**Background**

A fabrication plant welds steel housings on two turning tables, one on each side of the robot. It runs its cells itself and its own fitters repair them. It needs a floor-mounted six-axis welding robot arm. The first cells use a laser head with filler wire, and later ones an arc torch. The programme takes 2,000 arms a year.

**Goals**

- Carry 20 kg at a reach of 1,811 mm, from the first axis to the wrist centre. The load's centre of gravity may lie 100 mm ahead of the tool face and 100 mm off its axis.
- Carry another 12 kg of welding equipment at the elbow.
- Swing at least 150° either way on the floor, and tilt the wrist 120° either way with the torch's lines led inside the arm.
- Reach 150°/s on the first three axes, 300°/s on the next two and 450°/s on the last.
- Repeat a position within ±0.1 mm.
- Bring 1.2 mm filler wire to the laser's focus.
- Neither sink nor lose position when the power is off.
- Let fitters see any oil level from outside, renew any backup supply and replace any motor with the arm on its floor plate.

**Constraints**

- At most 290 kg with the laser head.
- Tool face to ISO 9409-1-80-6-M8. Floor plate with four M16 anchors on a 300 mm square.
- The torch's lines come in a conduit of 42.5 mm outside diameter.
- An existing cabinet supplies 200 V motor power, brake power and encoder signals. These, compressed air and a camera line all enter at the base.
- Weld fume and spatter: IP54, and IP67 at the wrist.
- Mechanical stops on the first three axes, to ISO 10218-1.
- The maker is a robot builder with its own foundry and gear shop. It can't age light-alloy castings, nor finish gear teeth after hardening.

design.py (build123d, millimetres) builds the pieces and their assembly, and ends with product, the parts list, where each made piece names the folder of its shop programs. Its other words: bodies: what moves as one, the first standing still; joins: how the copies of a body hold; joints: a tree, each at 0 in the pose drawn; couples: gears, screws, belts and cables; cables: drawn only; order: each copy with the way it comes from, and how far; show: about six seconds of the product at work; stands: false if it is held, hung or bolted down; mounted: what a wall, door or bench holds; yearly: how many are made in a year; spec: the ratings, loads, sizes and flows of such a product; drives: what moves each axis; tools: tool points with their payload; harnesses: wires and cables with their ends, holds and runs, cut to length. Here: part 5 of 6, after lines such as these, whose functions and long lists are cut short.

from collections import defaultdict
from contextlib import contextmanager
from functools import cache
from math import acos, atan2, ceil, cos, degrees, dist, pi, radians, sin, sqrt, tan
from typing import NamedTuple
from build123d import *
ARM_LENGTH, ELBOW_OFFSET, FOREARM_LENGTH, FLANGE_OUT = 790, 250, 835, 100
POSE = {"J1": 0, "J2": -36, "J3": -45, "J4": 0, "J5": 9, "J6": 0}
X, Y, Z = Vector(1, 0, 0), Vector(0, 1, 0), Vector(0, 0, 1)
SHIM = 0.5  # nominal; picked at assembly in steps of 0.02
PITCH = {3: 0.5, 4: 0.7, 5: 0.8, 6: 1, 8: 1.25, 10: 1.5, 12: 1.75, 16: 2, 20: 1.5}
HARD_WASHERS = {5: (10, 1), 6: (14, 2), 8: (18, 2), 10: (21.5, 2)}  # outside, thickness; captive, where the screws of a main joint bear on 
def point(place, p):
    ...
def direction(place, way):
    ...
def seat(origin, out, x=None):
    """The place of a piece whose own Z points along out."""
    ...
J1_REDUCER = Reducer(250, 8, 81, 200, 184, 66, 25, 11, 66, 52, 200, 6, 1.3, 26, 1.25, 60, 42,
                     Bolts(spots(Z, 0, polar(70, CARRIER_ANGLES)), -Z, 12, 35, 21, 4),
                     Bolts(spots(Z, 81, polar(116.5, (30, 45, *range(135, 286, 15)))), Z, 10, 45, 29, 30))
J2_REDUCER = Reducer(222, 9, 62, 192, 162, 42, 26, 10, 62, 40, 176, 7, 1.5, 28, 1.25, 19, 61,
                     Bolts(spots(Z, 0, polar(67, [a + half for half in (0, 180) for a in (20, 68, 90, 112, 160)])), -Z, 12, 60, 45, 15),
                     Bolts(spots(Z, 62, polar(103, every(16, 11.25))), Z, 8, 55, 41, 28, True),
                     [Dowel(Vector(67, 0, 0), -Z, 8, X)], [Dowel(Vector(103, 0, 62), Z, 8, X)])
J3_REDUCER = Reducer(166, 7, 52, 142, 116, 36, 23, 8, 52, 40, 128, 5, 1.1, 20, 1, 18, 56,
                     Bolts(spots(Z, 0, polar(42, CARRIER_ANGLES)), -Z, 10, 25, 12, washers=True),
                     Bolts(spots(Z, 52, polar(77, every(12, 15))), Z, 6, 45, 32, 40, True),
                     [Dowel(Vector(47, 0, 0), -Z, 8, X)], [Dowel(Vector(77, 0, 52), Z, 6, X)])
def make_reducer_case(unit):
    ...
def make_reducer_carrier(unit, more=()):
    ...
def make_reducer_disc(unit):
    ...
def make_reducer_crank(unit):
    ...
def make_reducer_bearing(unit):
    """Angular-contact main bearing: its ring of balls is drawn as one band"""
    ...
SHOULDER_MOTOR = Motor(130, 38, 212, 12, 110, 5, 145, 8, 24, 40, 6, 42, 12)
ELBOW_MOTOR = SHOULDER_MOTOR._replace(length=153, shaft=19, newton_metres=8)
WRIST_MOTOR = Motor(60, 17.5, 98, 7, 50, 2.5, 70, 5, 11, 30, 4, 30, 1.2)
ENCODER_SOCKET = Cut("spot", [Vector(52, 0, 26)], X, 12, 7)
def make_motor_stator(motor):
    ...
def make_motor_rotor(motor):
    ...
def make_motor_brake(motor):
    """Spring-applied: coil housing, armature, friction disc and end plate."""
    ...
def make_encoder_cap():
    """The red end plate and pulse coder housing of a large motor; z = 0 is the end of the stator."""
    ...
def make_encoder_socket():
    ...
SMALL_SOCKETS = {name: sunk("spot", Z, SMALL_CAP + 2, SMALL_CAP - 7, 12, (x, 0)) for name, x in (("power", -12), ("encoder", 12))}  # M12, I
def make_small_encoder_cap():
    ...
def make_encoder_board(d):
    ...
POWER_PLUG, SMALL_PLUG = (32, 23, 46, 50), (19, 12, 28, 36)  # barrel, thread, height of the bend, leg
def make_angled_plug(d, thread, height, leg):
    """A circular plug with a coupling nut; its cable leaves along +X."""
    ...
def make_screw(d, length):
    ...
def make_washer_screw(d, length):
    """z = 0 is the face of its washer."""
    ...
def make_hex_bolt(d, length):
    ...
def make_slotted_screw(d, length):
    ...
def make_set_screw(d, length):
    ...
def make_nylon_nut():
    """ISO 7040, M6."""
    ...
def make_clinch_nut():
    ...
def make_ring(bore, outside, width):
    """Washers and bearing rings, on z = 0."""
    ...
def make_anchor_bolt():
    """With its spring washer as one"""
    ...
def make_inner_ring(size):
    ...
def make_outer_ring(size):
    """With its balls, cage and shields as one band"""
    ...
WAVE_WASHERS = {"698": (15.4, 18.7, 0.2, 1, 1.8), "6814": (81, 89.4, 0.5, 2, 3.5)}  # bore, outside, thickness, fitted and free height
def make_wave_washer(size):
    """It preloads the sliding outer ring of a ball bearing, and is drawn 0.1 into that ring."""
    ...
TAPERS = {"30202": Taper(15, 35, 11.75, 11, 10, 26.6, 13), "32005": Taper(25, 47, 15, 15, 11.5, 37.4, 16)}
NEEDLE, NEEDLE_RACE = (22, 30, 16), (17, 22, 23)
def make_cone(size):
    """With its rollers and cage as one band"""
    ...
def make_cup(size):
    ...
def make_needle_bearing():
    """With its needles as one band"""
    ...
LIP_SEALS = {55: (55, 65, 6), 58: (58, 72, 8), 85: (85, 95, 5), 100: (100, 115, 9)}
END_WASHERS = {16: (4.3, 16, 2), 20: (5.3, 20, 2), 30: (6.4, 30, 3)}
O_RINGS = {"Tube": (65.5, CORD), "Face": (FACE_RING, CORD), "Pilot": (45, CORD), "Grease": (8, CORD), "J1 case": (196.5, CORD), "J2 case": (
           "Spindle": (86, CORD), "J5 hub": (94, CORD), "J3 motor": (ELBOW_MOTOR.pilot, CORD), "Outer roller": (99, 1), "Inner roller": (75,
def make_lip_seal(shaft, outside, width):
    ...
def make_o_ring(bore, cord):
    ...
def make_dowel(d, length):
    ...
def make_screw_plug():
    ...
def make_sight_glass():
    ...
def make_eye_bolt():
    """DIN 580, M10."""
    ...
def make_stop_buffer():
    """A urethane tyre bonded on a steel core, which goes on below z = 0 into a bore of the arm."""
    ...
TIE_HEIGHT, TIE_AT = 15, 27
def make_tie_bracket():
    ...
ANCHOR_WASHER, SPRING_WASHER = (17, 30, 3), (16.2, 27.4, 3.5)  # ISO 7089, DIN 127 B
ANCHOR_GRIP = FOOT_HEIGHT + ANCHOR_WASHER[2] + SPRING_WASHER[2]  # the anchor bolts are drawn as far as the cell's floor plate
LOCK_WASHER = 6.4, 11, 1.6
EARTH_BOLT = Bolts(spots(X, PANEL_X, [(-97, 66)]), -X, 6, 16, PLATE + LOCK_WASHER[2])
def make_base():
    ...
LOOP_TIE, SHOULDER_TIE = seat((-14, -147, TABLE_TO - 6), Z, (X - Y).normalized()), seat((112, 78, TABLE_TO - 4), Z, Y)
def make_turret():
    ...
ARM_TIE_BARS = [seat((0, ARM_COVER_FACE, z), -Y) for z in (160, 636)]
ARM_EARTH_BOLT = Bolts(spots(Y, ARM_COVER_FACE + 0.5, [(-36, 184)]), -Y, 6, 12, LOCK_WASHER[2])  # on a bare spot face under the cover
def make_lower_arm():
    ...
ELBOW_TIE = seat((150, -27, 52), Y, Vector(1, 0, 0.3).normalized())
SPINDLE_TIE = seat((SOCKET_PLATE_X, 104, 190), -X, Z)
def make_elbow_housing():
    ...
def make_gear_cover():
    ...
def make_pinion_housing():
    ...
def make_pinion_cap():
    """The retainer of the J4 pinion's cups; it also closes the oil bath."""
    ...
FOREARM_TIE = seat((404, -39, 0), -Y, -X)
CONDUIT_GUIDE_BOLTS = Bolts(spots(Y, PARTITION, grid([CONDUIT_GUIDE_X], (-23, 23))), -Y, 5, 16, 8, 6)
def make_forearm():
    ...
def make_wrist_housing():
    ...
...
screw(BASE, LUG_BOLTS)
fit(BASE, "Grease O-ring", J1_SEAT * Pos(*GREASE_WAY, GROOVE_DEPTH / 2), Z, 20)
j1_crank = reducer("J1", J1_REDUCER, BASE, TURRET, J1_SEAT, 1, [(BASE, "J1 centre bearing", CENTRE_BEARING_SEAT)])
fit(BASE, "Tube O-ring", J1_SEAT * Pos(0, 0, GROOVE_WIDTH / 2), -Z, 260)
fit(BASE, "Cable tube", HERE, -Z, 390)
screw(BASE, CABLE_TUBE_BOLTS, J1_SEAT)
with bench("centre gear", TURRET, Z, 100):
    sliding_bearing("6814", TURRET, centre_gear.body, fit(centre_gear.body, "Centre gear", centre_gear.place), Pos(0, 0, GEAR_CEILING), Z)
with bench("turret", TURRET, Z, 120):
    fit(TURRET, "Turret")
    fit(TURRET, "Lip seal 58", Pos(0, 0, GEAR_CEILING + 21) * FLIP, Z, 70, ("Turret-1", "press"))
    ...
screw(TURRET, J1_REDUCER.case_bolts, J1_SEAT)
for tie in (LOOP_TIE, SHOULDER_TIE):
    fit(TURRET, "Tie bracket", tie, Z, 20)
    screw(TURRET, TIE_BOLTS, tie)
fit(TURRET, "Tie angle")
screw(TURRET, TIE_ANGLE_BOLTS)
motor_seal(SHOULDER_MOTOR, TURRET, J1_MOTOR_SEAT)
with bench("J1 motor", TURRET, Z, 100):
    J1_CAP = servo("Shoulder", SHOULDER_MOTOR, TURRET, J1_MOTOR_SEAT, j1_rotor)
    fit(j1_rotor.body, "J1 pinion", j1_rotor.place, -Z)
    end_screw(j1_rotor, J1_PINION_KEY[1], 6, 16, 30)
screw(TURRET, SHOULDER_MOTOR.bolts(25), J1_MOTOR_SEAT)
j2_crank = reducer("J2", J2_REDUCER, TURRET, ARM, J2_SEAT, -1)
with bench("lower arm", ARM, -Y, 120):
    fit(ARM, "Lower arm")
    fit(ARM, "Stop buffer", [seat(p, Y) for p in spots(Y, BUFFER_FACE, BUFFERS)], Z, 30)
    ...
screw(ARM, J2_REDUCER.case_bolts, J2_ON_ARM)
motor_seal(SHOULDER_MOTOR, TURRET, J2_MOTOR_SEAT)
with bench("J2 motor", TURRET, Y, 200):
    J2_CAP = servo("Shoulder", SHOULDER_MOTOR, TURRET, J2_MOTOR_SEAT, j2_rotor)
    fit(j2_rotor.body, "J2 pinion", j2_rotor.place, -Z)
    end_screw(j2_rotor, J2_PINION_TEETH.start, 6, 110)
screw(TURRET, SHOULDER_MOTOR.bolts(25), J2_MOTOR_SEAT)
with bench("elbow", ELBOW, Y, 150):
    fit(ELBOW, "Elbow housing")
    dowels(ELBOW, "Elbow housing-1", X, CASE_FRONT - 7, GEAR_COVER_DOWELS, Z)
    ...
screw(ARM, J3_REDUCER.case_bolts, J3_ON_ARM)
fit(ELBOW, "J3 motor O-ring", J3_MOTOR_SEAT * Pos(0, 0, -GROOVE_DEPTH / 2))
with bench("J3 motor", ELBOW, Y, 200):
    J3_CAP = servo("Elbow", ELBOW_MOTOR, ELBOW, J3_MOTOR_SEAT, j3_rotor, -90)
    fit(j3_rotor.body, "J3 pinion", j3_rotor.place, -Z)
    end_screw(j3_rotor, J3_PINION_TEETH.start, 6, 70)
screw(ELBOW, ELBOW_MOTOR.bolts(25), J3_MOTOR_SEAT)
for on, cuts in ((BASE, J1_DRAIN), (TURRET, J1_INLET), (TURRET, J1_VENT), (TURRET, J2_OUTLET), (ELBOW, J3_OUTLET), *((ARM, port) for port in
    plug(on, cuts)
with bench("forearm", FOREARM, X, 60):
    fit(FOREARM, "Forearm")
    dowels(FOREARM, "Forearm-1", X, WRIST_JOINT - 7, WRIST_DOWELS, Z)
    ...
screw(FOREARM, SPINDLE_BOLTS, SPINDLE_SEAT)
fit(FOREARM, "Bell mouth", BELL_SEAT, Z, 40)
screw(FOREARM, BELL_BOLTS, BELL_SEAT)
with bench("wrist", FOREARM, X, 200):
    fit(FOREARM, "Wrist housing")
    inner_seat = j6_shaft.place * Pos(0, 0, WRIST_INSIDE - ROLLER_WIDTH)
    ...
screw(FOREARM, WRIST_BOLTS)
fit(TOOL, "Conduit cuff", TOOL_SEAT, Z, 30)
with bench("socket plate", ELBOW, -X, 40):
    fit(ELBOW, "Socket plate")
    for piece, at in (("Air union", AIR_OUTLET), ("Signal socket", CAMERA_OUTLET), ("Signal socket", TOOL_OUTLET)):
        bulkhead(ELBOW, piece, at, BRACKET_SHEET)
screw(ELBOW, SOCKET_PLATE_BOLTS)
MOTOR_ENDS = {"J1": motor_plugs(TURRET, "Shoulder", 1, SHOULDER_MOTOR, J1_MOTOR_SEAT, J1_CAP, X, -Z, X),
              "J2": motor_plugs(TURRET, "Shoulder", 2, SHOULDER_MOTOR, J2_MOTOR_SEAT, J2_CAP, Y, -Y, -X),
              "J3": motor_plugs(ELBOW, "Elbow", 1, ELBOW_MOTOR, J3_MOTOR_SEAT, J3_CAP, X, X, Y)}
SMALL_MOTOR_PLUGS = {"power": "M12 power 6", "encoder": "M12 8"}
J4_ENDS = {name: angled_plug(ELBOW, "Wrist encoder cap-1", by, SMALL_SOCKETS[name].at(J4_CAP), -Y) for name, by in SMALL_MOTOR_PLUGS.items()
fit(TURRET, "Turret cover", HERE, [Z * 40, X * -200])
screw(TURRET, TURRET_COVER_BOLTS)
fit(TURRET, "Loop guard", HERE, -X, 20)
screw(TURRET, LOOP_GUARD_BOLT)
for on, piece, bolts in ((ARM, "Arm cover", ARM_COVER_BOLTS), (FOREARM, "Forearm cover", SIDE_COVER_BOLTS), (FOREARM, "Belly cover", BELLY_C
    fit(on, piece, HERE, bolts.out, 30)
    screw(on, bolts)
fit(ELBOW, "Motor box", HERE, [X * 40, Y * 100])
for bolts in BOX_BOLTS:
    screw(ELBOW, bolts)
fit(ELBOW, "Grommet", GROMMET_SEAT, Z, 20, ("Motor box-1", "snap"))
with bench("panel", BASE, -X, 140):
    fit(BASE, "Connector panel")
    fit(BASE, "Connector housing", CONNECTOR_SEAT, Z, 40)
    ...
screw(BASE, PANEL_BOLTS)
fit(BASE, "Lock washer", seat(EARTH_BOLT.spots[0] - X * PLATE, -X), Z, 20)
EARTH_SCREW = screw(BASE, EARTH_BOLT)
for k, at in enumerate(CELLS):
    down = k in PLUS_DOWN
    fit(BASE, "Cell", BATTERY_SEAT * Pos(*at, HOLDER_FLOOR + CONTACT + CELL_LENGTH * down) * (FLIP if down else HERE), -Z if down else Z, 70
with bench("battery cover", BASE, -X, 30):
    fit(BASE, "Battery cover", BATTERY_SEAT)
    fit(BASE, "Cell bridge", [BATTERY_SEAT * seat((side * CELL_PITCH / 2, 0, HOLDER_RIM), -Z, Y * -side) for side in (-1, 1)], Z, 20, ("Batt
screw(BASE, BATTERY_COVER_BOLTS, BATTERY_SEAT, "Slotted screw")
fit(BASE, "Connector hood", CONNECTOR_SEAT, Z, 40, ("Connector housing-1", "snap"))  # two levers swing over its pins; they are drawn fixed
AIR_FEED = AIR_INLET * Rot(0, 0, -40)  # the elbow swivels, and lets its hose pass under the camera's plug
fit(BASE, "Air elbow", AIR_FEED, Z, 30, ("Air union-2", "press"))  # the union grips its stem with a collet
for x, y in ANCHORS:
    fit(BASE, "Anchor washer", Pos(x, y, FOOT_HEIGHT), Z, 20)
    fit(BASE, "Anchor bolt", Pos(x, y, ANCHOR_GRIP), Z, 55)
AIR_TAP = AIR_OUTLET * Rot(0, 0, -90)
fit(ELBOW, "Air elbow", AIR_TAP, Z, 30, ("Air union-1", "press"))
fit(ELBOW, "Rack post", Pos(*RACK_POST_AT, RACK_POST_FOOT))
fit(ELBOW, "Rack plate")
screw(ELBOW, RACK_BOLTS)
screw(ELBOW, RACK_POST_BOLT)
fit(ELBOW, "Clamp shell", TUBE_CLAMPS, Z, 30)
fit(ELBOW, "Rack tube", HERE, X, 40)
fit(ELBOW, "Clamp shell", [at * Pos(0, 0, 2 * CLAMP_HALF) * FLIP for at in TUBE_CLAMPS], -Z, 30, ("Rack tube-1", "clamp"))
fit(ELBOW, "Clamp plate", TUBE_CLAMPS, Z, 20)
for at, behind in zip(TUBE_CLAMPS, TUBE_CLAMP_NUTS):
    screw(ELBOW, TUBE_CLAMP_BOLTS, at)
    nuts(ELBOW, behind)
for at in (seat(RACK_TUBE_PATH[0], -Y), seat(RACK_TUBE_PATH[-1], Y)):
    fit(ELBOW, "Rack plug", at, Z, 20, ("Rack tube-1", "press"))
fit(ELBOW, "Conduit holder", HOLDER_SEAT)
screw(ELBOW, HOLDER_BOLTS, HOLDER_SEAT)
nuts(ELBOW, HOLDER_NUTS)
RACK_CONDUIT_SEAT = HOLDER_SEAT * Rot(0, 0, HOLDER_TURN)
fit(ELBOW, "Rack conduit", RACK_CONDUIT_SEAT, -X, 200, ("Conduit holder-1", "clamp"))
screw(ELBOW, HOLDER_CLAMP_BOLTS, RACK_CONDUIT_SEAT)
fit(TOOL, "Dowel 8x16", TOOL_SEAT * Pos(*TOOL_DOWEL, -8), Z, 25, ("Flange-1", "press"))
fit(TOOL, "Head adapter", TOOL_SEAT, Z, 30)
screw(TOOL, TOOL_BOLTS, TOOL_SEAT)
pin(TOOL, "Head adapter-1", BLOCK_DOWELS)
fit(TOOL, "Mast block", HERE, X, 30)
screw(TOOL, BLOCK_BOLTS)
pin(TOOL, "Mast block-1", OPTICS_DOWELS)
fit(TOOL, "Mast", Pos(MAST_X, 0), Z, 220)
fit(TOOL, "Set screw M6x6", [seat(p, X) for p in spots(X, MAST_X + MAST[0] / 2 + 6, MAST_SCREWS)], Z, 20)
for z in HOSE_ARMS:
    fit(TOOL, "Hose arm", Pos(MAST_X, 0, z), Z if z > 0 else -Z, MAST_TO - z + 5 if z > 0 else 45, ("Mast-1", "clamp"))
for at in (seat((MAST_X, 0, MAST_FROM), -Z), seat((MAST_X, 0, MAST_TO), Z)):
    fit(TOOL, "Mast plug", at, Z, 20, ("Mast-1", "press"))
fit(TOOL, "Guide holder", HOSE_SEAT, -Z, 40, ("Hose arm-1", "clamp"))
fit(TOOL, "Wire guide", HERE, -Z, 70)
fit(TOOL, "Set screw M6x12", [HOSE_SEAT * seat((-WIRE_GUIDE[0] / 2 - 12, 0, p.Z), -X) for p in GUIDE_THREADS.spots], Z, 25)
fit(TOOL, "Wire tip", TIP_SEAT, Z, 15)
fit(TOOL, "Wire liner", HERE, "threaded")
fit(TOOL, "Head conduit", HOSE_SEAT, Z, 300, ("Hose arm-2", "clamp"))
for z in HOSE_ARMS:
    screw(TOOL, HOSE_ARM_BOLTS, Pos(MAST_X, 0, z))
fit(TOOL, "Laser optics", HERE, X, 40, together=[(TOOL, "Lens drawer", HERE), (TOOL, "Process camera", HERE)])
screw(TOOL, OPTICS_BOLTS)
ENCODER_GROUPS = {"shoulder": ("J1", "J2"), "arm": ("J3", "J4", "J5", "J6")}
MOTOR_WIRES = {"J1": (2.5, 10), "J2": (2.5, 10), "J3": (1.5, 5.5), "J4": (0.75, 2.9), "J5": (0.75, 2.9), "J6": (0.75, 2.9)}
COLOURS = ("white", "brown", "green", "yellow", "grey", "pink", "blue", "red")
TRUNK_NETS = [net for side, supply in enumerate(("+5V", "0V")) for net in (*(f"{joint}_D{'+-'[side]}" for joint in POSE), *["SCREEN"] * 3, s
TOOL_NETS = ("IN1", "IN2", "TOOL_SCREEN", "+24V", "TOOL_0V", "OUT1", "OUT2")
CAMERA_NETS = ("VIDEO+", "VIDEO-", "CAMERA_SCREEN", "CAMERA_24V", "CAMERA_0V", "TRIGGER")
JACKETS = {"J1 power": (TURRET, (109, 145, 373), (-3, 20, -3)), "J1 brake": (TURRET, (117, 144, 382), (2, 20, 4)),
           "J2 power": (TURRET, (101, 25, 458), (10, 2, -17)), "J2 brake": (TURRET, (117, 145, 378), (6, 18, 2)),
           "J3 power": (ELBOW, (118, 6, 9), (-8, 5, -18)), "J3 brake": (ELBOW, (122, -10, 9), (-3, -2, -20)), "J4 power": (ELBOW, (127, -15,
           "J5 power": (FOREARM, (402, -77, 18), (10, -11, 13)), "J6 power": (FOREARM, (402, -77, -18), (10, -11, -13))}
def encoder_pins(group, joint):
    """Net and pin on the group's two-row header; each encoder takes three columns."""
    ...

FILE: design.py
def wire_end(body, on, by, place, z, out=-1, **words):
    return {"on": on, "by": by, "at": point(body.frame * place, Z * z), "out": direction(body.frame * place, Z * out), "row": direction(body.frame * place, X), **words}


def hold(body, at, along, **words):
    return {"at": point(body.frame, at), "along": direction(body.frame, Vector(along).normalized()), **words}


def tied(body, bracket, place, bundle):
    return hold(body, point(place, (TIE_AT, 0, TIE_HEIGHT + bundle / 2)), direction(place, X), tie=f"Tie bracket-{bracket}")


def led(body, *way):
    return [point(body.frame, p) for p in way]


def screened(start, end, pins, size=0.08, supply=0.25):
    """A thin-walled cable that bears the 570 degrees a metre that J1 and J4 ask of the stretch on their axes. pins: net, pin, pin; supply: the size of its supply pair."""
    colours = iter(COLOURS)
    cores = [[net, str(first), str(second), "drain" if "SCREEN" in net else next(colours) + f" {supply} mm2" * (net[-1] == "V"), 0.3 if net[-1] == "V" else 0.02] for net, first, second in pins]
    return {"kind": f"{len(pins) - 1}x{size} screened robot cable PTFE 600 V, twisted pairs with drain", "d": 3.5, "from": start, "to": end, "cores": cores}


def numbered(first, *nets):
    return [(net, pin) for pin, net in enumerate(nets, first)]


def straight(nets):
    return [(net, pin, pin) for net, pin in numbered(1, *nets)]


def motor_cores(plug):
    """Net, contact in its module, size, colour and amps of each pin of a motor's power or brake plug."""
    joint, kind = plug.split()
    (size, amps), module = MOTOR_WIRES[joint], next(name for name in MODULES if joint in name)
    cores = [*[(f"{joint}_{phase}", size, colour, amps) for phase, colour in zip("UVW", ("brown", "black", "grey"))], ("PE", size, "green-yellow", 0),
             *[(f"{joint}_BRAKE{pole}", 0.5, colour, 0.35) for pole, colour in zip("+-", ("red", "blue"))]]
    cores = [(net, f"{module}.{contact}", *rest) for contact, (net, *rest) in enumerate(cores, 6 * module.split().index(joint) + 1)]
    return cores[4:] if kind == "brake" else cores[:4] if joint in MOTOR_ENDS else cores


def motor_wires(plug):
    """Loose fine-stranded cores, which bear the twist of J1 better than in their jacket."""
    return [[net, contact, f"{plug} jacket.{k}", f"{size} mm2 {colour} flex 600 V", amps] for k, (net, contact, size, colour, amps) in enumerate(motor_cores(plug), 1)]


def motor_tail(plug):
    cores = motor_cores(plug)
    return {"kind": f"{len(cores)}x{cores[0][2]} cable 600 V", "from": f"{plug} jacket", "to": plug,
            "cores": [[net, str(k), str(k), f"{colour} {size} mm2", amps] for k, (net, _, size, colour, amps) in enumerate(cores, 1)]}


def to_cell(y, z):
    return {"by": "open", "at": point(BASE.frame, (-290, y, z)), "out": direction(BASE.frame, X)}


def sleeved(colour, *via):
    return {"via": via, "cover": f"{colour} sleeve"}


TRUNK_PINS = straight(TRUNK_NETS)
TRUNK_SCREENS = [pin for pin in TRUNK_PINS if pin[0] == "SCREEN"]
ARM_HARNESS = {
    "name": "Arm", "after": last("Small plug"),
    "ends": {
        **{name: wire_end(BASE, "Connector housing-1", f"heavy-duty {pins}", at, MODULE_BACK, drawn=f"Contact module-{k}", amps=amps, keyed="by its label")
           for k, ((name, (pins, amps)), at) in enumerate(zip(MODULES.items(), MODULE_SEATS), 1)},
        **{f"{plug} jacket": {**hold(body, at, along, by="strip"), "body": body.name} for plug, (body, at, along) in JACKETS.items()},
        **{name: {"board": "Junction board-1", "ref": f"J{k}"} for k, name in enumerate(("trunk", *ENCODER_GROUPS), 1)},
        "arm earth": {"on": ARM_EARTH_SCREW, "by": "ring M6", "at": point(ARM.frame, ARM_EARTH_BOLT.heads()[0]), "out": direction(ARM.frame, X)},
        "air in": wire_end(BASE, "Air union-2", "fitting", AIR_INLET, -22), "air out": wire_end(ELBOW, "Air union-1", "fitting", AIR_OUTLET, -22),
        **{name: wire_end(body, f"Signal socket-{k}", "M12 8", at, -12, keyed="by its label")
           for k, (name, body, at) in enumerate((("camera out", ELBOW, CAMERA_OUTLET), ("tool out", ELBOW, TOOL_OUTLET), ("camera in", BASE, CAMERA_INLET)), 1)},
        **{f"{joint} {name}": {**end, "keyed": "by its length and label"} for joint, ends in {**MOTOR_ENDS, "J4": J4_ENDS}.items() for name, end in ends.items()},
        **{f"{joint} {name}": wire_end(FOREARM, f"Wrist encoder cap-{k}", by, cap * Pos(SMALL_SOCKETS[name].spots[0]), 0, 1, keyed="by its label")
           for k, (joint, cap) in enumerate((("J5", J5_CAP), ("J6", J6_CAP)), 2) for name, by in SMALL_MOTOR_PLUGS.items()},
    },
    "holds": {
        "base": hold(BASE, BASE_TIE + Z * 14, X, tie="Base bracket-1"),
        **{name: hold(TURRET, (TIE_ANGLE_X + bundle / 2, y, TIE_ANGLE_TOP - 10), way, tie="Tie angle-1") for name, bundle, y, way in zip(("turret", "cheek"), (29, 24), TIE_ANGLE_TONGUES, (Z, -Z))},
        "loop": tied(TURRET, 1, LOOP_TIE, 24), "motors": tied(TURRET, 2, SHOULDER_TIE, 15), "J1 leads": hold(TURRET, (7, 245, 451), (-5, -2, 19)),
        **{name: hold(ARM, point(at, (0, TIE_BAR_AT, -12)), Z, tie=f"Tie bar-{k}") for k, (name, at) in enumerate(zip(("arm low", "arm high"), ARM_TIE_BARS), 1)},
        "elbow": tied(ELBOW, 3, ELBOW_TIE, 24), "spindle": tied(ELBOW, 4, SPINDLE_TIE, 19), "forearm": tied(FOREARM, 5, FOREARM_TIE, 15),
    },
    "runs": [
        *[[name, 150, "base"] for name in list(MODULES)[1:]], sleeved("black", "signal", 170, *led(BASE, (-95, 25, 150), (-100, 0, 100)), "trunk"),
        ["shoulder", 100, "base"], ["arm", 105, "base"], ["air in", 133, *led(BASE, (-100, -25, 132)), "base"], ["camera in", 118, "base"],
        sleeved("black", "base", 480, *led(BASE, (8, -10, 160), (0, 0, 245), (0, 0, 360)), "turret"),
        sleeved("black", "turret", 325, *led(TURRET, (6, 6, 520), (50, 32, 520), (62, 38, 430), (100, 56, 385)), "motors"),
        sleeved("black", "turret", 220, *led(TURRET, (6, 6, 525), (55, 32, 535)), "J2 power jacket"), ["J2 power jacket", 135, *led(TURRET, (140, 55, 405)), "J2 power"],
        *[sleeved("black", "motors", 40, f"{plug} jacket") for plug in ("J1 power", "J1 brake", "J2 brake")],
        ["J2 brake jacket", 195, *led(TURRET, (150, 170, 390), (175, 130, 415)), "J2 brake"], ["J1 brake jacket", 140, *led(TURRET, (105, 200, 400)), "J1 brake"],
        sleeved("black", "motors", 195, *led(TURRET, (95, 185, 385), (75, 212, 425)), "J2 encoder"),
        {"via": ["J1 power jacket", 200, *led(TURRET, (87, 200, 368), (33, 244, 400)), "J1 leads"], "cover": "white ties"}, ["J1 leads", 70, "J1 power"],
        sleeved("black", "J1 leads", 215, *led(TURRET, (30, 235, 520), (65, 205, 595)), "J1 encoder"),
        sleeved("grey", "turret", 108, *led(TURRET, (0, -33, 514)), "cheek"), sleeved("grey", "cheek", 172, *led(TURRET, (-12, -85, 398)), "loop"),
        sleeved("grey", "loop", 580, *led(TURRET, (70, -185, 345), (160, -205, 335), (220, -218, 400), (200, -218, 490), (130, -212, 555)), "arm low"),
        sleeved("grey", "arm low", 495, *led(ARM, (0, -180, 290), (0, -180, 540)), "arm high"),
        ["arm low", 40, "arm earth"],
        sleeved("grey", "arm high", 590, *led(ARM, (0, -192, 740), (60, -175, 830)), *led(ELBOW, (225, -140, 85), (245, -45, 80)), "elbow"),
        *[sleeved("black", "elbow", length, f"{plug} jacket") for plug, length in (("J3 power", 80), ("J3 brake", 80), ("J4 power", 60))],
        ["J3 brake jacket", 160, *led(ELBOW, (95, 0, -75)), "J3 brake"], ["J3 power jacket", 200, *led(ELBOW, (107, 65, -90)), "J3 power"], ["J4 power jacket", 110, *led(ELBOW, (119, 6, -18)), "J4 power"],
        sleeved("black", "elbow", 400, *led(ELBOW, (105, 30, 55), (92, 100, 66), (92, 137, 66), (90, 190, 62), (84, 245, 25)), "J3 encoder"),
        sleeved("black", "elbow", 165, *led(ELBOW, (125, 2, 15), (145, 20, -20)), "J4 encoder"),
        sleeved("grey", "elbow", 285, *led(ELBOW, (110, 25, 55), (70, 75, 115)), "spindle"),
        ["spindle", 120, "air out"], ["spindle", 110, "camera out"], ["spindle", 80, "tool out"],
        sleeved("grey", "spindle", 730, *led(ELBOW, (35, 95, 275), (-50, 70, 285), (-80, 30, 268), (-50, 3, 252), (70, 0, 250)), *led(FOREARM, (290, 0, 0), (330, -45, 0)), "forearm"),
        *[run for joint in ("J5", "J6") for run in (["forearm", 38, f"{joint} power jacket", 39, f"{joint} power"], ["forearm", 78, f"{joint} encoder"])],
    ],
    "wires": [*[wire for plug in JACKETS for wire in motor_wires(plug)], ["PE", "J2 in.7", "arm earth.1", "1.5 mm2 green-yellow flex 600 V"],
              *[[net, f"signal.{k}", f"trunk.{k}", f"0.25 mm2 {'red' if net == '+5V' else 'blue'} flex", 0.9] for net, k, _ in TRUNK_PINS if net[-1] == "V"]],
    "cables": [
        *[motor_tail(plug) for plug in JACKETS],
        *[screened(group, f"{joint} encoder", [(net, pin, k) for k, (net, pin) in enumerate(encoder_pins(group, joint), 1)]) for group, members in ENCODER_GROUPS.items() for joint in members],
        screened("camera in", "camera out", straight(CAMERA_NETS)), screened("tool in", "tool out", straight(TOOL_NETS), 0.14, 0.14),
        *[screened("signal", "trunk", [*(pin for pin in TRUNK_PINS if pin[0].startswith(joint)), screen], 0.14) for joint, screen in zip(POSE, TRUNK_SCREENS)],
        {"kind": "PU hose 6x4", "d": 6, "from": "air in", "to": "air out"},
    ],
}
TABS = {pole: BATTERY_SEAT * Pos(x, y - TERMINAL_SLOT) for pole, (x, y) in zip(("minus", "plus"), CELLS[::2])}
BATTERY_LEAD = {
    "name": "Battery", "after": "@junction board",
    "ends": {"board": {"board": "Junction board-1", "ref": "J4"}, **{pole: wire_end(BASE, f"{pole.title()} terminal-1", "solder", at, HOLDER_FLOOR - 7) for pole, at in TABS.items()}},
    "runs": [["board", 105, *led(BASE, (-90, 0, 78)), pole] for pole in TABS],
    "wires": [["+6V", "board.1", "plus.1", "AWG24 red", 0.01], ["0V", "board.2", "minus.1", "AWG24 black", 0.01]],
}
EARTH_LEAD = {
    "name": "Earth", "after": last("Lock washer"),
    "ends": {"stud": {"on": EARTH_SCREW, "by": "ring M6", "at": point(BASE.frame, EARTH_BOLT.heads()[0]), "out": direction(BASE.frame, -Y)},
             "cell": to_cell(-153, 4)},
    "runs": [["stud", 170, *led(BASE, (-190, -143, 62)), "cell"]],
    "wires": [["PE", "stud.1", "cell.1", "6 mm2 green-yellow"]],
}


def lead(name, cable, start, end, length, *way):
    """A harness of one hose, fibre or cable."""
    return {"name": name, "ends": {"from": start, "to": end}, "runs": [["from", length, *way, "to"]], "cables": [{**cable, "from": "from", "to": "to"}]}


def coupling(piece, line, by="fitting"):
    body, place = (ELBOW, RACK_CONDUIT_SEAT) if piece == "Rack conduit" else (TOOL, HERE)
    return wire_end(body, f"{piece}-1", by, place * seat(*COUPLINGS[piece][line]), 0, 1)


def head_line(line, kind, d, start, end, length, *way):
    return lead(line.capitalize(), {"kind": kind, "d": d}, coupling(start, line), coupling(end, line), length, *led(TOOL, *way))


def elbow_mouth(body, number, place):
    return wire_end(body, f"Air elbow-{number}", "fitting", place * AIR_ELBOW_LEG, AIR_ELBOW_MOUTH, 1)


CAMERA_CABLE = screened("from", "to", straight(CAMERA_NETS))
HARNESSES = [
    ARM_HARNESS, BATTERY_LEAD, EARTH_LEAD,
    lead("Air feed", {"kind": "red PU hose 10x7", "d": 10}, elbow_mouth(BASE, 1, AIR_FEED), to_cell(-250, 6), 275, *led(BASE, (-205, -150, 35))),
    lead("Camera feed", CAMERA_CABLE, wire_end(BASE, "Signal socket-3", "M12 8", CAMERA_INLET * Rot(0, 0, 90), 13, 1, exit=direction(BASE.frame, -Y)), to_cell(-215, 3), 220),
    lead("Air jumper", {"kind": "black PU hose 10x7", "d": 10}, elbow_mouth(ELBOW, 2, AIR_TAP), coupling("Rack conduit", "air"), 260, *led(ELBOW, (62, 170, 425))),
    lead("Camera jumper", CAMERA_CABLE, wire_end(ELBOW, "Signal socket-1", "M12 8", CAMERA_OUTLET, 13, 1, exit=direction(ELBOW.frame, Z)), coupling("Rack conduit", "camera", "mould"),
         265, *led(ELBOW, (35, 170, 400))),
    lead("Camera", CAMERA_CABLE, coupling("Head conduit", "camera", "mould"), wire_end(TOOL, "Process camera-1", "M12 8", Pos(CAMERA_SOCKET.spots[0]), 0, 1), 95),
    head_line("air", "white PU hose 4x2.5", 4, "Head conduit", "Lens drawer", 380, (70, -45, 200), (60, -48, 90), (58, -52, -20), (72, -62, -58)),
    head_line("water in", "blue PU hose 6x4", 6, "Process camera", "Head conduit", 420, (80, -200, 45), (65, -250, 130), (45, -205, 215)),
    head_line("water out", "blue PU hose 6x4", 6, "Process camera", "Head conduit", 300, (90, -160, 10), (70, -184, 110)),
    head_line("link in", "red PU hose 4x2.5", 4, "Process camera", "Laser optics", 85, (100, -48, 135)),
    head_line("link out", "red PU hose 4x2.5", 4, "Process camera", "Laser optics", 130, (92, -52, 178)),
    head_line("fibre", "blue fibre", 5, "Laser optics", "Head conduit", 275, (85, -15, 280), (40, -60, 322)),
]
# The cell's dress pack is 940 long from the rack to the head, enough for the head's farthest reach; it narrows J4 to J6 only where it would wind round the arm.
# Its slack hangs free in a bight beside the forearm, outside the circle that J4 sweeps
DRESS_BIGHT = [((385, -265, 335), Vector(4, 0, -11)), ((575, -225, 230), Vector(19, 4, 5))]
# It comes made up with air hose, camera cable, fibre, water hoses and wire liner; the last three enter its open end from the cell. Inside it they are not drawn
DRESS_PACK = {"d": CONDUIT_D, "finish": "black plastic", "through": [[ELBOW.name, point(ELBOW.frame * RACK_CONDUIT_SEAT, RACK_CONDUIT[0]), direction(ELBOW.frame * RACK_CONDUIT_SEAT, X)],
                                                                    *[[ELBOW.name, point(ELBOW.frame, p), direction(ELBOW.frame, way.normalized())] for p, way in DRESS_BIGHT],
                                                                    [TOOL.name, point(TOOL.frame, (MAST_X - 60, -HOSE_OUT, HOSE_TOP)), direction(TOOL.frame, X)]]}
# The end of the wrist conduit, which bends with J5, is drawn without its ribs
WRIST_BEND = {"d": WRIST_CONDUIT_D, "finish": "black plastic",
              "through": [[body.name, point(body.frame, X * x), direction(body.frame, X)] for body, x in ((FOREARM, CONDUIT_BEND_FROM), (WRIST, FLANGE_OUT + FLANGE[0][0]), (WRIST, FLANGE_OUT + CUFF_RIB))]}


# ---------------------------------------------------------------- parts list
YELLOW, GREY, BLACK, RED = "#f5cd12 paint", "#55565a paint", "black paint", "#d0202c plastic"


def made(material, finish, *pieces):
    return {piece: {"folder": piece.lower().replace(" ", "_"), "material": material, "finish": finish} for piece in pieces}


def tapped(*cuts):
    return [{"male": False, "d": cut.d, "pitch": PITCH[cut.d], "from": p, "to": p - cut.out * cut.depth} for cut in cuts for p in cut.spots]


def thread(male, d, pitch, start, end):
    return [{"male": male, "d": d, "pitch": pitch, "from": start, "to": end}]


def socket_threads(*cuts):
    return [entry for cut in cuts for entry in thread(False, cut.d, 1, cut.spots[0], cut.spots[0] - cut.out * cut.depth)]


def bought(title, finish="steel", grams=None, threads=None, **words):
    return {"bought": title, "finish": finish, **({"grams": grams} if grams else {}), **({"threads": threads} if threads else {}), **words}


def reducer_pieces(joint, unit, title, case, carrier, disc, more=()):
    title = f"cycloidal reducer {title}, {unit.ratio:.1f} : 1, sealed, drilled to order"
    return {f"{joint} reducer case": bought(title, "blackened steel", case, tapped(*unit.case_bolts.tapped())),
            f"{joint} reducer carrier": bought(title, "blackened steel", carrier, tapped(*unit.carrier_bolts.tapped(), *more)),
            f"{joint} disc": bought(title, grams=disc), f"{joint} crank": bought(title), f"{joint} main bearing": bought(title)}


def motor_pieces(kind, motor, watts, stator, rotor, brake, cap):
    title, large = f"AC servo motor 200 V {watts} W {motor.newton_metres:g} N m {6000 if motor is WRIST_MOTOR else 4000} rpm with 90 V brake and absolute encoder", motor is not WRIST_MOTOR
    return {f"{kind} stator": bought(title, BLACK, stator, large and socket_threads(*motor.sockets())), f"{kind} rotor": bought(title, "steel", rotor, tapped(motor.shaft_thread())),
            f"{kind} brake": bought(title, "zinc steel", brake), f"{kind} encoder cap": bought(title, RED, cap, not large and socket_threads(*SMALL_SOCKETS.values())),
            f"{kind} encoder board": bought(title, "green plastic", 15),
            **({f"{kind} encoder socket": bought(title, "black plastic", 8, socket_threads(ENCODER_SOCKET)), f"{kind} cap screw": bought(title, "blackened steel", 2)} if large else {})}


PIECES = {
    **made("cast iron", GREY, "Base"),
    **made("ductile iron", YELLOW, "Turret"),
    **made("aluminium A356", YELLOW, "Lower arm", "Elbow housing", "Gear cover", "Pinion housing", "Forearm", "Wrist housing", "Wrist cover", "Wrist body"),
    **made("case-hardening steel 16MnCr5", "steel", "Centre gear", "J1 pinion", "J2 pinion", "J3 pinion", "Motor pinion", "J4 wheel", "Wrist wheel", "J5 drive shaft"),
    **made("steel C45", "steel", "Cable tube", "J4 spindle", "Spindle cap", "J6 hub", "Wrist spacer", "J6 spacer", "Cup spacer"),
    **made("mild steel S235", "steel", "Wrist retainer"),
    **made("steel C45", "blackened steel", "J5 hub", "Flange"),
    **made("alloy steel 42CrMo4", "blackened steel", "Stop lug"),
    **made("mild steel S235", "blackened steel", "Stop block"),
    **made("steel DC01", "steel", "Ring shim"),
    **made("PA6", "black plastic", "Bell mouth"),
    **made("aluminium 6061-T6", YELLOW, "Clamp ring"),
    **made("aluminium 6061-T6", "aluminium", "Motor plate", "Pinion cap", "Rack post", "Head adapter", "Mast block"),
    **made("aluminium 6061-T6", BLACK, "Hose arm", "Guide holder"),
    **made("stainless steel 304", "stainless steel", "Mast", "Rack tube", "Wire guide"),
    **made("steel DC01", YELLOW, "Motor box", "Socket plate", "Forearm cover", "Belly cover"),
    **made("mild steel S235", YELLOW, "Turret cover", "Loop guard", "Arm cover", "Tie bracket", "Tie bar"),
    **made("mild steel S235", "zinc steel", "Base bracket", "Tie angle"),
    **made("mild steel S235", GREY, "Connector panel"),
    **made("aluminium 5052-H32", "aluminium", "Rack plate"),
    **made("ABS", "black plastic", "Battery holder", "Battery cover"),
    **made("FR4", "green plastic", "Junction board"),

    **reducer_pieces("J1", J1_REDUCER, "980 N m, hollow", 8500, 6270, 1700, CABLE_TUBE_BOLTS.tapped()),
    **reducer_pieces("J2", J2_REDUCER, "1225 N m", 5000, 5030, 1200),
    **reducer_pieces("J3", J3_REDUCER, "470 N m", 2500, 2070, 480),
    **motor_pieces("Shoulder", SHOULDER_MOTOR, 2700, 7600, 4100, 1950, 430),
    **motor_pieces("Elbow", ELBOW_MOTOR, 1200, 5000, 2200, 1950, 430),
    **motor_pieces("Wrist", WRIST_MOTOR, 500, 960, 470, 170, 55),
    "J4 hypoid ring": bought("hypoid reducer set 20 : 1, 150 mm, lapped pair", grams=980),
    "J4 hypoid pinion": bought("hypoid reducer set 20 : 1, 150 mm, lapped pair", "steel", 190, tapped(end_thread(J4_PINION_END))),
    "Wrist hypoid ring": bought("hypoid reducer set 30 : 1, 96 mm, lapped pair", "steel", 350, tapped(WRIST_RING_THREADS)),
    "Wrist hypoid pinion": bought("hypoid reducer set 30 : 1, 96 mm, lapped pair", "steel", 360, tapped(end_thread(WRIST_PINION_END))),
    "Mitre pinion": bought("mitre shaft gear m2 z46, hardened and lapped with its ring, shank 25 with splines", "steel", 760, tapped(MITRE_END_THREAD)),
    "Mitre ring": bought("mitre ring gear m2 z46, hardened and lapped, bore 55", "steel", 580, tapped(MITRE_THREADS)),
    **{f"Roller {ring} ring": bought("crossed roller bearing 55 x 120 x 18 with a seat for an oil seal, drilled to order", "blackened steel", grams) for ring, grams in (("outer", 690), ("inner", 440))},
    **{f"{ring} ring {size}": bought(title) for ring in ("Inner", "Outer") for size, title in
       (("698", "BEARING 698"), ("6814", "ball bearing 6814, 70 x 90 x 10"), ("71818", "angular contact bearing 71818, 90 x 115 x 13, 25 degrees"))},
    **{f"{part} {size}": bought("taper roller bearing {}, {} x {} x {}".format(size, *taper)) for part in ("Cone", "Cup") for size, taper in TAPERS.items()},
    "Needle bearing": bought("needle bearing NK 22/16, 22 x 30 x 16"),
    "Needle race": bought("needle bearing inner ring IR 17 x 22 x 23, for radial clearance C4"),
    **{f"Lip seal {size}": bought("radial shaft seal {} x {} x {} NBR".format(*sizes), "black rubber", material="rubber NBR") for size, sizes in LIP_SEALS.items()},
    **{f"{where} O-ring": bought(f"ORING {bore:g}x{cord}", "black rubber", material="rubber NBR") for where, (bore, cord) in O_RINGS.items()},
    **{f"End washer {size}": bought("shaft end washer {} x {} x {}, hardened and tempered to 45 HRC".format(*sizes)) for size, sizes in END_WASHERS.items()},
    **{piece: bought(piece.replace("Screw", "ISO4762"), "blackened steel") for piece in places if piece.startswith("Screw M")},
    **{piece: bought(piece.replace("Hex bolt", "ISO4017"), "zinc steel") for piece in places if piece.startswith("Hex bolt")},
    **{f"Washer screw M{bolts.d}x{bolts.length}": bought(f"cap screw M{bolts.d} x {bolts.length}, 12.9, with captive hardened washer of {HARD_WASHERS[bolts.d][0]}", "blackened steel",
                                                         threads=thread(True, bolts.d, PITCH[bolts.d], Z * 0, Z * (HARD_WASHERS[bolts.d][1] - bolts.length)))
       for bolts in (J2_REDUCER.case_bolts, J3_REDUCER.case_bolts, J3_REDUCER.carrier_bolts, CHEEK_BOLTS)},
    "Slotted screw M4x16": bought("slotted pan head screw ISO 1580 M4 x 16", "nickel", threads=thread(True, 4, PITCH[4], Z * 0, Z * -16)),
    **{piece: bought(piece.replace("Set screw", "ISO4026"), "blackened steel") for piece in places if piece.startswith("Set screw")},
    **{piece: bought(piece.replace("Dowel", "ISO2338")) for piece in places if piece.startswith("Dowel")},
    "Lock washer": bought("serrated lock washer DIN 6798 A 6.4", "zinc steel"),
    "Anchor bolt": bought("hexagon head anchor bolt M16, 8.8, with spring washer", "zinc steel", threads=thread(True, 16, PITCH[16], Z * -SPRING_WASHER[2], Z * -ANCHOR_GRIP)),
    "Anchor washer": bought("ISO7089 M16", "zinc steel"),
    **{f"{where} plug": bought(f"ribbed tube end plug for {d:g} x {wall}", "black plastic", material="PE") for where, (d, wall) in (("Rack", RACK_TUBE), ("Mast", MAST))},
    "Nylon nut": bought("ISO7040 M6", "zinc steel"),
    "Clinch nut": bought("self-clinching nut M6, shank 2.2", "zinc steel", threads=thread(False, 6, PITCH[6], Z * -2.2, Z * 4.1)),
    **{f"{where} shim": bought(f"shim ring {size} x {SHIM}") for where, size in (("Spindle", "90 x 100"), ("Pinion", "25 x 35"))},
    **{f"Wave washer {size}": bought("wave washer for ball bearings {1} x {0} x {2}, free height {4}".format(*sizes), "blackened steel", material="spring steel", flexible=True)
       for size, sizes in WAVE_WASHERS.items()},
    "Screw plug": bought("screw plug M10 with sealing ring", "zinc steel", threads=thread(True, 10, PITCH[10], Z * 0, Z * -8)),
    "Sight glass": bought("oil sight glass M20 x 1.5", "aluminium", 18, thread(True, 20, PITCH[20], Z * 0, Z * -8)),
    "Eye bolt": bought("eye bolt DIN 580 M10", "zinc steel", threads=thread(True, 10, PITCH[10], Z * 0, Z * -17)),
    "Stop buffer": bought("stop buffer 54 x 20, urethane on a steel core of 34 x 40", "black plastic", 250),
    "Board spacer": bought("brass spacer 3.2 x 6 x 6", "nickel", material="brass C360"),
    "Cell": bought("alkaline cell LR14 1.5 V", "#b87333 paint", 68),
    **{piece: bought(f"C cell {title}", "nickel", material="spring steel", flexible=True) for piece, title in
       (("Minus terminal", f"spring contact, free height {SPRING_FREE}, with solder tab"), ("Plus terminal", "button contact with solder tab"),
        ("Cell bridge", f"double contact, button and spring of free height {SPRING_FREE}"))},
    "Connector housing": bought("heavy-duty bulkhead socket, size 24 B, with snap-in frame for six modules", "grey paint", 190),
    "Contact module": bought("crimp module for a heavy-duty socket", "grey plastic", 23),
    "Connector hood": bought("heavy-duty hood, size 24 B, side entry", "grey paint", 330),
    "Power plug": bought("angled power plug M23, 4 pins, 28 A", "black plastic", 70, thread(True, POWER_PLUG[1], 1, Z * 0, Z * -6)),
    "Small plug": bought("angled plug M12, IP67", "black plastic", 20, thread(True, SMALL_PLUG[1], 1, Z * 0, Z * -6)),
    "Air union": bought("push-in bulkhead union M16, 10 to 6 mm", "brass", 45, thread(True, 16, 1, Z * 0, Z * -12)),
    "Air elbow": bought("push-in stem elbow 10 mm", "white plastic", 12),
    "Signal socket": bought("M12 panel feed-through socket, 8 pins, M16 thread", "nickel", 22, thread(True, 16, 1, Z * 0, Z * -12)),
    "Lock nut": bought("lock nut M16 x 1", "nickel", threads=thread(False, 16, 1, Z * 0, Z * 3)),
    "Grommet": bought("split grommet 16.5 x 7", "black rubber", material="rubber"),
    "Wrist conduit": bought("corrugated conduit NW 36, fine pitch", "black plastic", material="PA6", flexible=True),
    "Conduit guide": bought("sliding conduit support NW 36 with M5 inserts", "black plastic", 25, tapped(*CONDUIT_GUIDE_BOLTS.tapped())),
    "Stop ring": bought("hinged conduit protector clip NW 36", "black plastic", material="PA6"),
    "Conduit cuff": bought("swivel half shells for conduit NW 36", "black plastic", material="PA6"),
    "Clamp plate": bought("cover plate for tube clamp DIN 3015", "zinc steel"),
    "Clamp shell": bought("tube clamp shell DIN 3015, 28.6 mm", "black plastic", material="PP"),
    "Conduit holder": bought("swivel conduit holder with two clips NW 36", "black plastic", 420, tapped(*HOLDER_CLAMP_BOLTS.at(Rot(0, 0, HOLDER_TURN)).tapped())),
    "Rack conduit": bought("dress pack sleeve NW 36, smooth, with air coupling and cable gland", "black plastic", 160),
    "Head conduit": bought("dress pack end NW 36, ribbed, with metal collar, couplings and glands", "black plastic", 220),
    "Wire liner": bought("wire liner 4.7 x 2", "white plastic", material="PTFE", flexible=True),
    "Wire tip": bought("welding tip M6 x 28 for 1.2 wire", "copper", threads=thread(True, 6, PITCH[6], Z * 0, Z * -TIP_THREAD), material="copper"),
    **{piece: bought("laser welding head with collimator, cover slide drawer and camera", finish, grams) for piece, finish, grams in
       (("Laser optics", "aluminium", 1700), ("Lens drawer", "#23242c paint", 200), ("Process camera", "aluminium", 700))},
}
PIECES["J1 centre bearing"] = bought(PIECES["J1 disc"]["bought"], grams=130)
PIECES["Wire guide"]["threads"] = thread(False, 6, PITCH[6], TIP_SEAT.position, point(TIP_SEAT, Z * (-TIP_THREAD - 2)))


def copies(piece, shape):
    return [place * shape for place in places[piece]]


if __name__ == "__main__":
    assembly = Compound(children=[
        *copies("Base", make_base()),  # Base
        *copies("Stop lug", make_stop_lug()),  # Stop lug
        *copies("Grease O-ring", make_o_ring(*O_RINGS["Grease"])),  # Grease O-ring
        *copies("J1 reducer carrier", make_reducer_carrier(J1_REDUCER, J1_CARRIER_CUTS)),  # J1 reducer carrier
        *copies("J1 reducer case", make_reducer_case(J1_REDUCER)),  # J1 reducer case
        *copies("J1 centre bearing", make_ring(70.04, 90, 10)),  # J1 centre bearing
        *copies("J1 main bearing", make_reducer_bearing(J1_REDUCER)),  # J1 main bearing
        *copies("J1 crank", make_reducer_crank(J1_REDUCER)),  # J1 crank
        *copies("J1 disc", make_reducer_disc(J1_REDUCER)),  # J1 disc
        *copies("Face O-ring", make_o_ring(*O_RINGS["Face"])),  # Face O-ring
        *copies("J1 case O-ring", make_o_ring(*O_RINGS["J1 case"])),  # J1 case O-ring
        *copies("Tube O-ring", make_o_ring(*O_RINGS["Tube"])),  # Tube O-ring
        *copies("Cable tube", make_cable_tube()),  # Cable tube
        *copies("Centre gear", make_centre_gear()),  # Centre gear
        *copies("Turret", make_turret()),  # Turret
        *copies("Lip seal 58", make_lip_seal(*LIP_SEALS[58])),  # Lip seal 58
        *copies("Outer ring 6814", make_outer_ring("6814")),  # Outer ring 6814
        *copies("Inner ring 6814", make_inner_ring("6814")),  # Inner ring 6814
        *copies("Wave washer 6814", make_wave_washer("6814")),  # Wave washer 6814
        *copies("Stop block", make_stop_block()),  # Stop block
        *copies("Dowel 12x24", make_dowel(12, 24)),  # Dowel 12x24
        *copies("Eye bolt", make_eye_bolt()),  # Eye bolt
        *copies("Tie bracket", make_tie_bracket()),  # Tie bracket
        *copies("Tie angle", make_tie_angle()),  # Tie angle
        *copies("Shoulder stator", make_motor_stator(SHOULDER_MOTOR)),  # Shoulder stator
        *copies("Shoulder rotor", make_motor_rotor(SHOULDER_MOTOR)),  # Shoulder rotor
        *copies("Shoulder brake", make_motor_brake(SHOULDER_MOTOR)),  # Shoulder brake
        *copies("Shoulder encoder cap", make_encoder_cap()),  # Shoulder encoder cap
        *copies("Shoulder encoder board", make_encoder_board(60)),  # Shoulder encoder board
        *copies("Shoulder encoder socket", make_encoder_socket()),  # Shoulder encoder socket
        *copies("Shoulder cap screw", make_screw(4, 5)),  # Shoulder cap screw
        *copies("J1 pinion", make_j1_pinion()),  # J1 pinion
        *copies("End washer 30", make_ring(*END_WASHERS[30])),  # End washer 30
        *copies("J2 reducer carrier", make_reducer_carrier(J2_REDUCER)),  # J2 reducer carrier
        *copies("J2 reducer case", make_reducer_case(J2_REDUCER)),  # J2 reducer case
        *copies("J2 main bearing", make_reducer_bearing(J2_REDUCER)),  # J2 main bearing
        *copies("J2 crank", make_reducer_crank(J2_REDUCER)),  # J2 crank
        *copies("J2 disc", make_reducer_disc(J2_REDUCER)),  # J2 disc
        *copies("J2 case O-ring", make_o_ring(*O_RINGS["J2 case"])),  # J2 case O-ring
        *copies("Lower arm", make_lower_arm()),  # Lower arm
        *copies("Stop buffer", make_stop_buffer()),  # Stop buffer
        *copies("Tie bar", make_tie_bar()),  # Tie bar
        *copies("J2 pinion", make_j2_pinion()),  # J2 pinion
        *copies("Elbow housing", make_elbow_housing()),  # Elbow housing
        *copies("Dowel 6x12", make_dowel(6, 12)),  # Dowel 6x12
        *copies("J4 spindle", make_j4_spindle()),  # J4 spindle
        *copies("J4 hypoid ring", make_j4_hypoid_ring()),  # J4 hypoid ring
        *copies("Outer ring 71818", make_outer_ring("71818")),  # Outer ring 71818
        *copies("Inner ring 71818", make_inner_ring("71818")),  # Inner ring 71818
        *copies("Gear cover", make_gear_cover()),  # Gear cover
        *copies("Lip seal 100", make_lip_seal(*LIP_SEALS[100])),  # Lip seal 100
        *copies("Spindle shim", make_ring(90.1, 100, SHIM)),  # Spindle shim
        *copies("Clamp ring", make_clamp_ring()),  # Clamp ring
        *copies("Pinion housing", make_pinion_housing()),  # Pinion housing
        *copies("Needle bearing", make_needle_bearing()),  # Needle bearing
        *copies("Cone 30202", make_cone("30202")),  # Cone 30202
        *copies("Cup 30202", make_cup("30202")),  # Cup 30202
        *copies("Wrist retainer", make_wrist_retainer()),  # Wrist retainer
        *copies("Cup spacer", make_cup_spacer()),  # Cup spacer
        *copies("J4 wheel", make_j4_wheel()),  # J4 wheel
        *copies("J4 hypoid pinion", make_j4_hypoid_pinion()),  # J4 hypoid pinion
        *copies("Needle race", make_ring(*NEEDLE_RACE)),  # Needle race
        *copies("Pinion shim", make_ring(25.1, 34.8, SHIM)),  # Pinion shim
        *copies("Spindle cap", make_spindle_cap()),  # Spindle cap
        *copies("Spindle O-ring", make_o_ring(*O_RINGS["Spindle"])),  # Spindle O-ring
        *copies("End washer 20", make_ring(*END_WASHERS[20])),  # End washer 20
        *copies("Pinion cap", make_pinion_cap()),  # Pinion cap
        *copies("Pilot O-ring", make_o_ring(*O_RINGS["Pilot"])),  # Pilot O-ring
        *copies("Wrist stator", make_motor_stator(WRIST_MOTOR)),  # Wrist stator
        *copies("Wrist rotor", make_motor_rotor(WRIST_MOTOR)),  # Wrist rotor
        *copies("Wrist brake", make_motor_brake(WRIST_MOTOR)),  # Wrist brake
        *copies("Wrist encoder cap", make_small_encoder_cap()),  # Wrist encoder cap
        *copies("Wrist encoder board", make_encoder_board(44)),  # Wrist encoder board
        *copies("Motor pinion", make_motor_pinion()),  # Motor pinion
        *copies("End washer 16", make_ring(*END_WASHERS[16])),  # End washer 16
        *copies("Sight glass", make_sight_glass()),  # Sight glass
        *copies("Screw plug", make_screw_plug()),  # Screw plug
        *copies("J3 reducer carrier", make_reducer_carrier(J3_REDUCER)),  # J3 reducer carrier
        *copies("J3 reducer case", make_reducer_case(J3_REDUCER)),  # J3 reducer case
        *copies("J3 main bearing", make_reducer_bearing(J3_REDUCER)),  # J3 main bearing
        *copies("J3 crank", make_reducer_crank(J3_REDUCER)),  # J3 crank
        *copies("J3 disc", make_reducer_disc(J3_REDUCER)),  # J3 disc
        *copies("J3 case O-ring", make_o_ring(*O_RINGS["J3 case"])),  # J3 case O-ring
        *copies("J3 motor O-ring", make_o_ring(*O_RINGS["J3 motor"])),  # J3 motor O-ring
        *copies("Elbow stator", make_motor_stator(ELBOW_MOTOR)),  # Elbow stator
        *copies("Elbow rotor", make_motor_rotor(ELBOW_MOTOR)),  # Elbow rotor
        *copies("Elbow brake", make_motor_brake(ELBOW_MOTOR)),  # Elbow brake
        *copies("Elbow encoder cap", make_encoder_cap()),  # Elbow encoder cap
        *copies("Elbow encoder board", make_encoder_board(60)),  # Elbow encoder board
        *copies("Elbow encoder socket", make_encoder_socket()),  # Elbow encoder socket
        *copies("Elbow cap screw", make_screw(4, 5)),  # Elbow cap screw
        *copies("J3 pinion", make_j3_pinion()),  # J3 pinion
        *copies("Forearm", make_forearm()),  # Forearm
        *copies("Wrist conduit", make_wrist_conduit()),  # Wrist conduit
        *copies("Stop ring", make_ring(WRIST_CONDUIT_D, WRIST_CONDUIT_D + 10, STOP_RING)),  # Stop ring
        *copies("Conduit guide", make_conduit_guide()),  # Conduit guide
        *copies("Conduit cuff", make_conduit_cuff()),  # Conduit cuff
        *copies("Bell mouth", make_bell_mouth()),  # Bell mouth
        *copies("Wrist housing", make_wrist_housing()),  # Wrist housing
        *copies("Roller outer ring", make_roller_outer_ring()),  # Roller outer ring
        *copies("Roller inner ring", make_roller_inner_ring()),  # Roller inner ring
        *copies("Lip seal 85", make_lip_seal(*LIP_SEALS[85])),  # Lip seal 85
        *copies("Outer roller O-ring", make_o_ring(*O_RINGS["Outer roller"])),  # Outer roller O-ring
        *copies("Inner roller O-ring", make_o_ring(*O_RINGS["Inner roller"])),  # Inner roller O-ring
        *copies("J5 hub", make_j5_hub()),  # J5 hub
        *copies("J5 hub O-ring", make_o_ring(*O_RINGS["J5 hub"])),  # J5 hub O-ring
        *copies("J6 spacer", make_j6_spacer()),  # J6 spacer
        *copies("Wrist hypoid ring", make_wrist_hypoid_ring()),  # Wrist hypoid ring
        *copies("Wrist hypoid pinion", make_wrist_hypoid_pinion()),  # Wrist hypoid pinion
        *copies("Wrist spacer", make_wrist_spacer()),  # Wrist spacer
        *copies("Wrist wheel", make_wrist_wheel()),  # Wrist wheel
        *copies("Outer ring 698", make_outer_ring("698")),  # Outer ring 698
        *copies("Inner ring 698", make_inner_ring("698")),  # Inner ring 698
        *copies("Wave washer 698", make_wave_washer("698")),  # Wave washer 698
        *copies("J5 drive shaft", make_j5_drive_shaft()),  # J5 drive shaft
        *copies("Motor plate", make_motor_plate()),  # Motor plate
        *copies("Mitre pinion", make_mitre_pinion()),  # Mitre pinion
        *copies("Cone 32005", make_cone("32005")),  # Cone 32005
        *copies("Cup 32005", make_cup("32005")),  # Cup 32005
        *copies("Ring shim", make_ring_shim()),  # Ring shim
        *copies("J6 hub", make_j6_hub()),  # J6 hub
        *copies("Wrist body", make_wrist_body()),  # Wrist body
        *copies("Lip seal 55", make_lip_seal(*LIP_SEALS[55])),  # Lip seal 55
        *copies("Flange", make_flange()),  # Flange
        *copies("Mitre ring", make_mitre_ring()),  # Mitre ring
        *copies("Wrist cover", make_wrist_cover()),  # Wrist cover
        *copies("Socket plate", make_socket_plate()),  # Socket plate
        *copies("Air union", make_air_union()),  # Air union
        *copies("Lock nut", make_lock_nut()),  # Lock nut
        *copies("Signal socket", make_signal_socket()),  # Signal socket
        *copies("Connector panel", make_connector_panel()),  # Connector panel
        *copies("Connector housing", make_connector_housing()),  # Connector housing
        *copies("Contact module", make_contact_module()),  # Contact module
        *copies("Battery holder", make_battery_holder()),  # Battery holder
        *copies("Minus terminal", make_cell_contact("minus")),  # Minus terminal
        *copies("Plus terminal", make_cell_contact("plus")),  # Plus terminal
        *copies("Cell bridge", make_cell_contact("plus", "minus")),  # Cell bridge
        *copies("Base bracket", make_base_bracket()),  # Base bracket
        *copies("Clinch nut", make_clinch_nut()),  # Clinch nut
        *copies("Board spacer", make_ring(3.2, 6, BOARD_SPACER)),  # Board spacer
        *copies("Junction board", make_junction_board()),  # Junction board
        *copies("Lock washer", make_ring(*LOCK_WASHER)),  # Lock washer
        *copies("Cell", make_cell()),  # Cell
        *copies("Battery cover", make_battery_cover()),  # Battery cover
        *copies("Connector hood", make_connector_hood()),  # Connector hood
        *copies("Air elbow", make_air_elbow()),  # Air elbow
        *copies("Small plug", make_angled_plug(*SMALL_PLUG)),  # Small plug
        *copies("Power plug", make_angled_plug(*POWER_PLUG)),  # Power plug
        *copies("Turret cover", make_turret_cover()),  # Turret cover
        *copies("Loop guard", make_loop_guard()),  # Loop guard
        *copies("Arm cover", make_arm_cover()),  # Arm cover
        *copies("Forearm cover", make_forearm_cover()),  # Forearm cover
        *copies("Belly cover", make_belly_cover()),  # Belly cover
        *copies("Motor box", make_motor_box()),  # Motor box
        *copies("Grommet", make_grommet()),  # Grommet
        *copies("Rack post", make_rack_post()),  # Rack post
        *copies("Rack plate", make_rack_plate()),  # Rack plate
        *copies("Clamp shell", make_clamp_shell()),  # Clamp shell
        *copies("Clamp plate", make_clamp_plate()),  # Clamp plate
        *copies("Rack tube", make_rack_tube()),  # Rack tube
        *copies("Nylon nut", make_nylon_nut()),  # Nylon nut
        *copies("Rack plug", make_tube_plug(*RACK_TUBE)),  # Rack plug
        *copies("Conduit holder", make_conduit_holder()),  # Conduit holder
        *copies("Rack conduit", make_rack_conduit()),  # Rack conduit
        *copies("Dowel 8x16", make_dowel(8, 16)),  # Dowel 8x16
        *copies("Head adapter", make_head_adapter()),  # Head adapter
        *copies("Mast block", make_mast_block()),  # Mast block
        *copies("Mast", make_mast()),  # Mast
        *copies("Set screw M6x6", make_set_screw(6, 6)),  # Set screw M6x6
        *copies("Hose arm", make_hose_arm()),  # Hose arm
        *copies("Set screw M6x12", make_set_screw(6, 12)),  # Set screw M6x12
        *copies("Mast plug", make_tube_plug(*MAST)),  # Mast plug
        *copies("Head conduit", make_head_conduit()),  # Head conduit
        *copies("Wire guide", make_wire_guide()),  # Wire guide
        *copies("Guide holder", make_guide_holder()),  # Guide holder
        *copies("Wire liner", make_wire_liner()),  # Wire liner
        *copies("Wire tip", make_wire_tip()),  # Wire tip
        *copies("Laser optics", make_laser_optics()),  # Laser optics
        *copies("Lens drawer", make_lens_drawer()),  # Lens drawer
        *copies("Process camera", make_process_camera()),  # Process camera
        *copies("Screw M3x12", make_screw(3, 12)),  # Screw M3x12
        *copies("Screw M4x8", make_screw(4, 8)),  # Screw M4x8
        *copies("Screw M4x10", make_screw(4, 10)),  # Screw M4x10
        *copies("Screw M4x12", make_screw(4, 12)),  # Screw M4x12
        *copies("Screw M4x20", make_screw(4, 20)),  # Screw M4x20
        *copies("Screw M5x10", make_screw(5, 10)),  # Screw M5x10
        *copies("Screw M5x12", make_screw(5, 12)),  # Screw M5x12
        *copies("Screw M5x16", make_screw(5, 16)),  # Screw M5x16
        *copies("Screw M5x20", make_screw(5, 20)),  # Screw M5x20
        *copies("Screw M5x25", make_screw(5, 25)),  # Screw M5x25
        *copies("Screw M5x30", make_screw(5, 30)),  # Screw M5x30
        *copies("Screw M5x35", make_screw(5, 35)),  # Screw M5x35
        *copies("Screw M6x12", make_screw(6, 12)),  # Screw M6x12
        *copies("Screw M6x16", make_screw(6, 16)),  # Screw M6x16
        *copies("Screw M6x20", make_screw(6, 20)),  # Screw M6x20

        *copies("Screw M6x30", make_screw(6, 30)),  # Screw M6x30
        *copies("Screw M6x40", make_screw(6, 40)),  # Screw M6x40
        *copies("Screw M6x60", make_screw(6, 60)),  # Screw M6x60
        *copies("Screw M6x70", make_screw(6, 70)),  # Screw M6x70
        *copies("Screw M6x110", make_screw(6, 110)),  # Screw M6x110
        *copies("Screw M8x16", make_screw(8, 16)),  # Screw M8x16
        *copies("Screw M8x25", make_screw(8, 25)),  # Screw M8x25
        *copies("Screw M8x170", make_screw(8, 170)),  # Screw M8x170
        *copies("Screw M10x20", make_screw(10, 20)),  # Screw M10x20
        *copies("Screw M10x45", make_screw(10, 45)),  # Screw M10x45
        *copies("Screw M10x70", make_screw(10, 70)),  # Screw M10x70
        *copies("Screw M12x35", make_screw(12, 35)),  # Screw M12x35
        *copies("Screw M12x50", make_screw(12, 50)),  # Screw M12x50
        *copies("Screw M12x60", make_screw(12, 60)),  # Screw M12x60
        *copies("Hex bolt M12x35", make_hex_bolt(12, 35)),  # Hex bolt M12x35
        *copies("Anchor bolt", make_anchor_bolt()),  # Anchor bolt
        *copies("Anchor washer", make_ring(*ANCHOR_WASHER)),  # Anchor washer
        *copies("Slotted screw M4x16", make_slotted_screw(4, 16)),  # Slotted screw M4x16
        *copies("Washer screw M5x20", make_washer_screw(5, 20)),  # Washer screw M5x20
        *copies("Washer screw M6x45", make_washer_screw(6, 45)),  # Washer screw M6x45
        *copies("Washer screw M8x55", make_washer_screw(8, 55)),  # Washer screw M8x55
        *copies("Washer screw M10x25", make_washer_screw(10, 25)),  # Washer screw M10x25
    ])
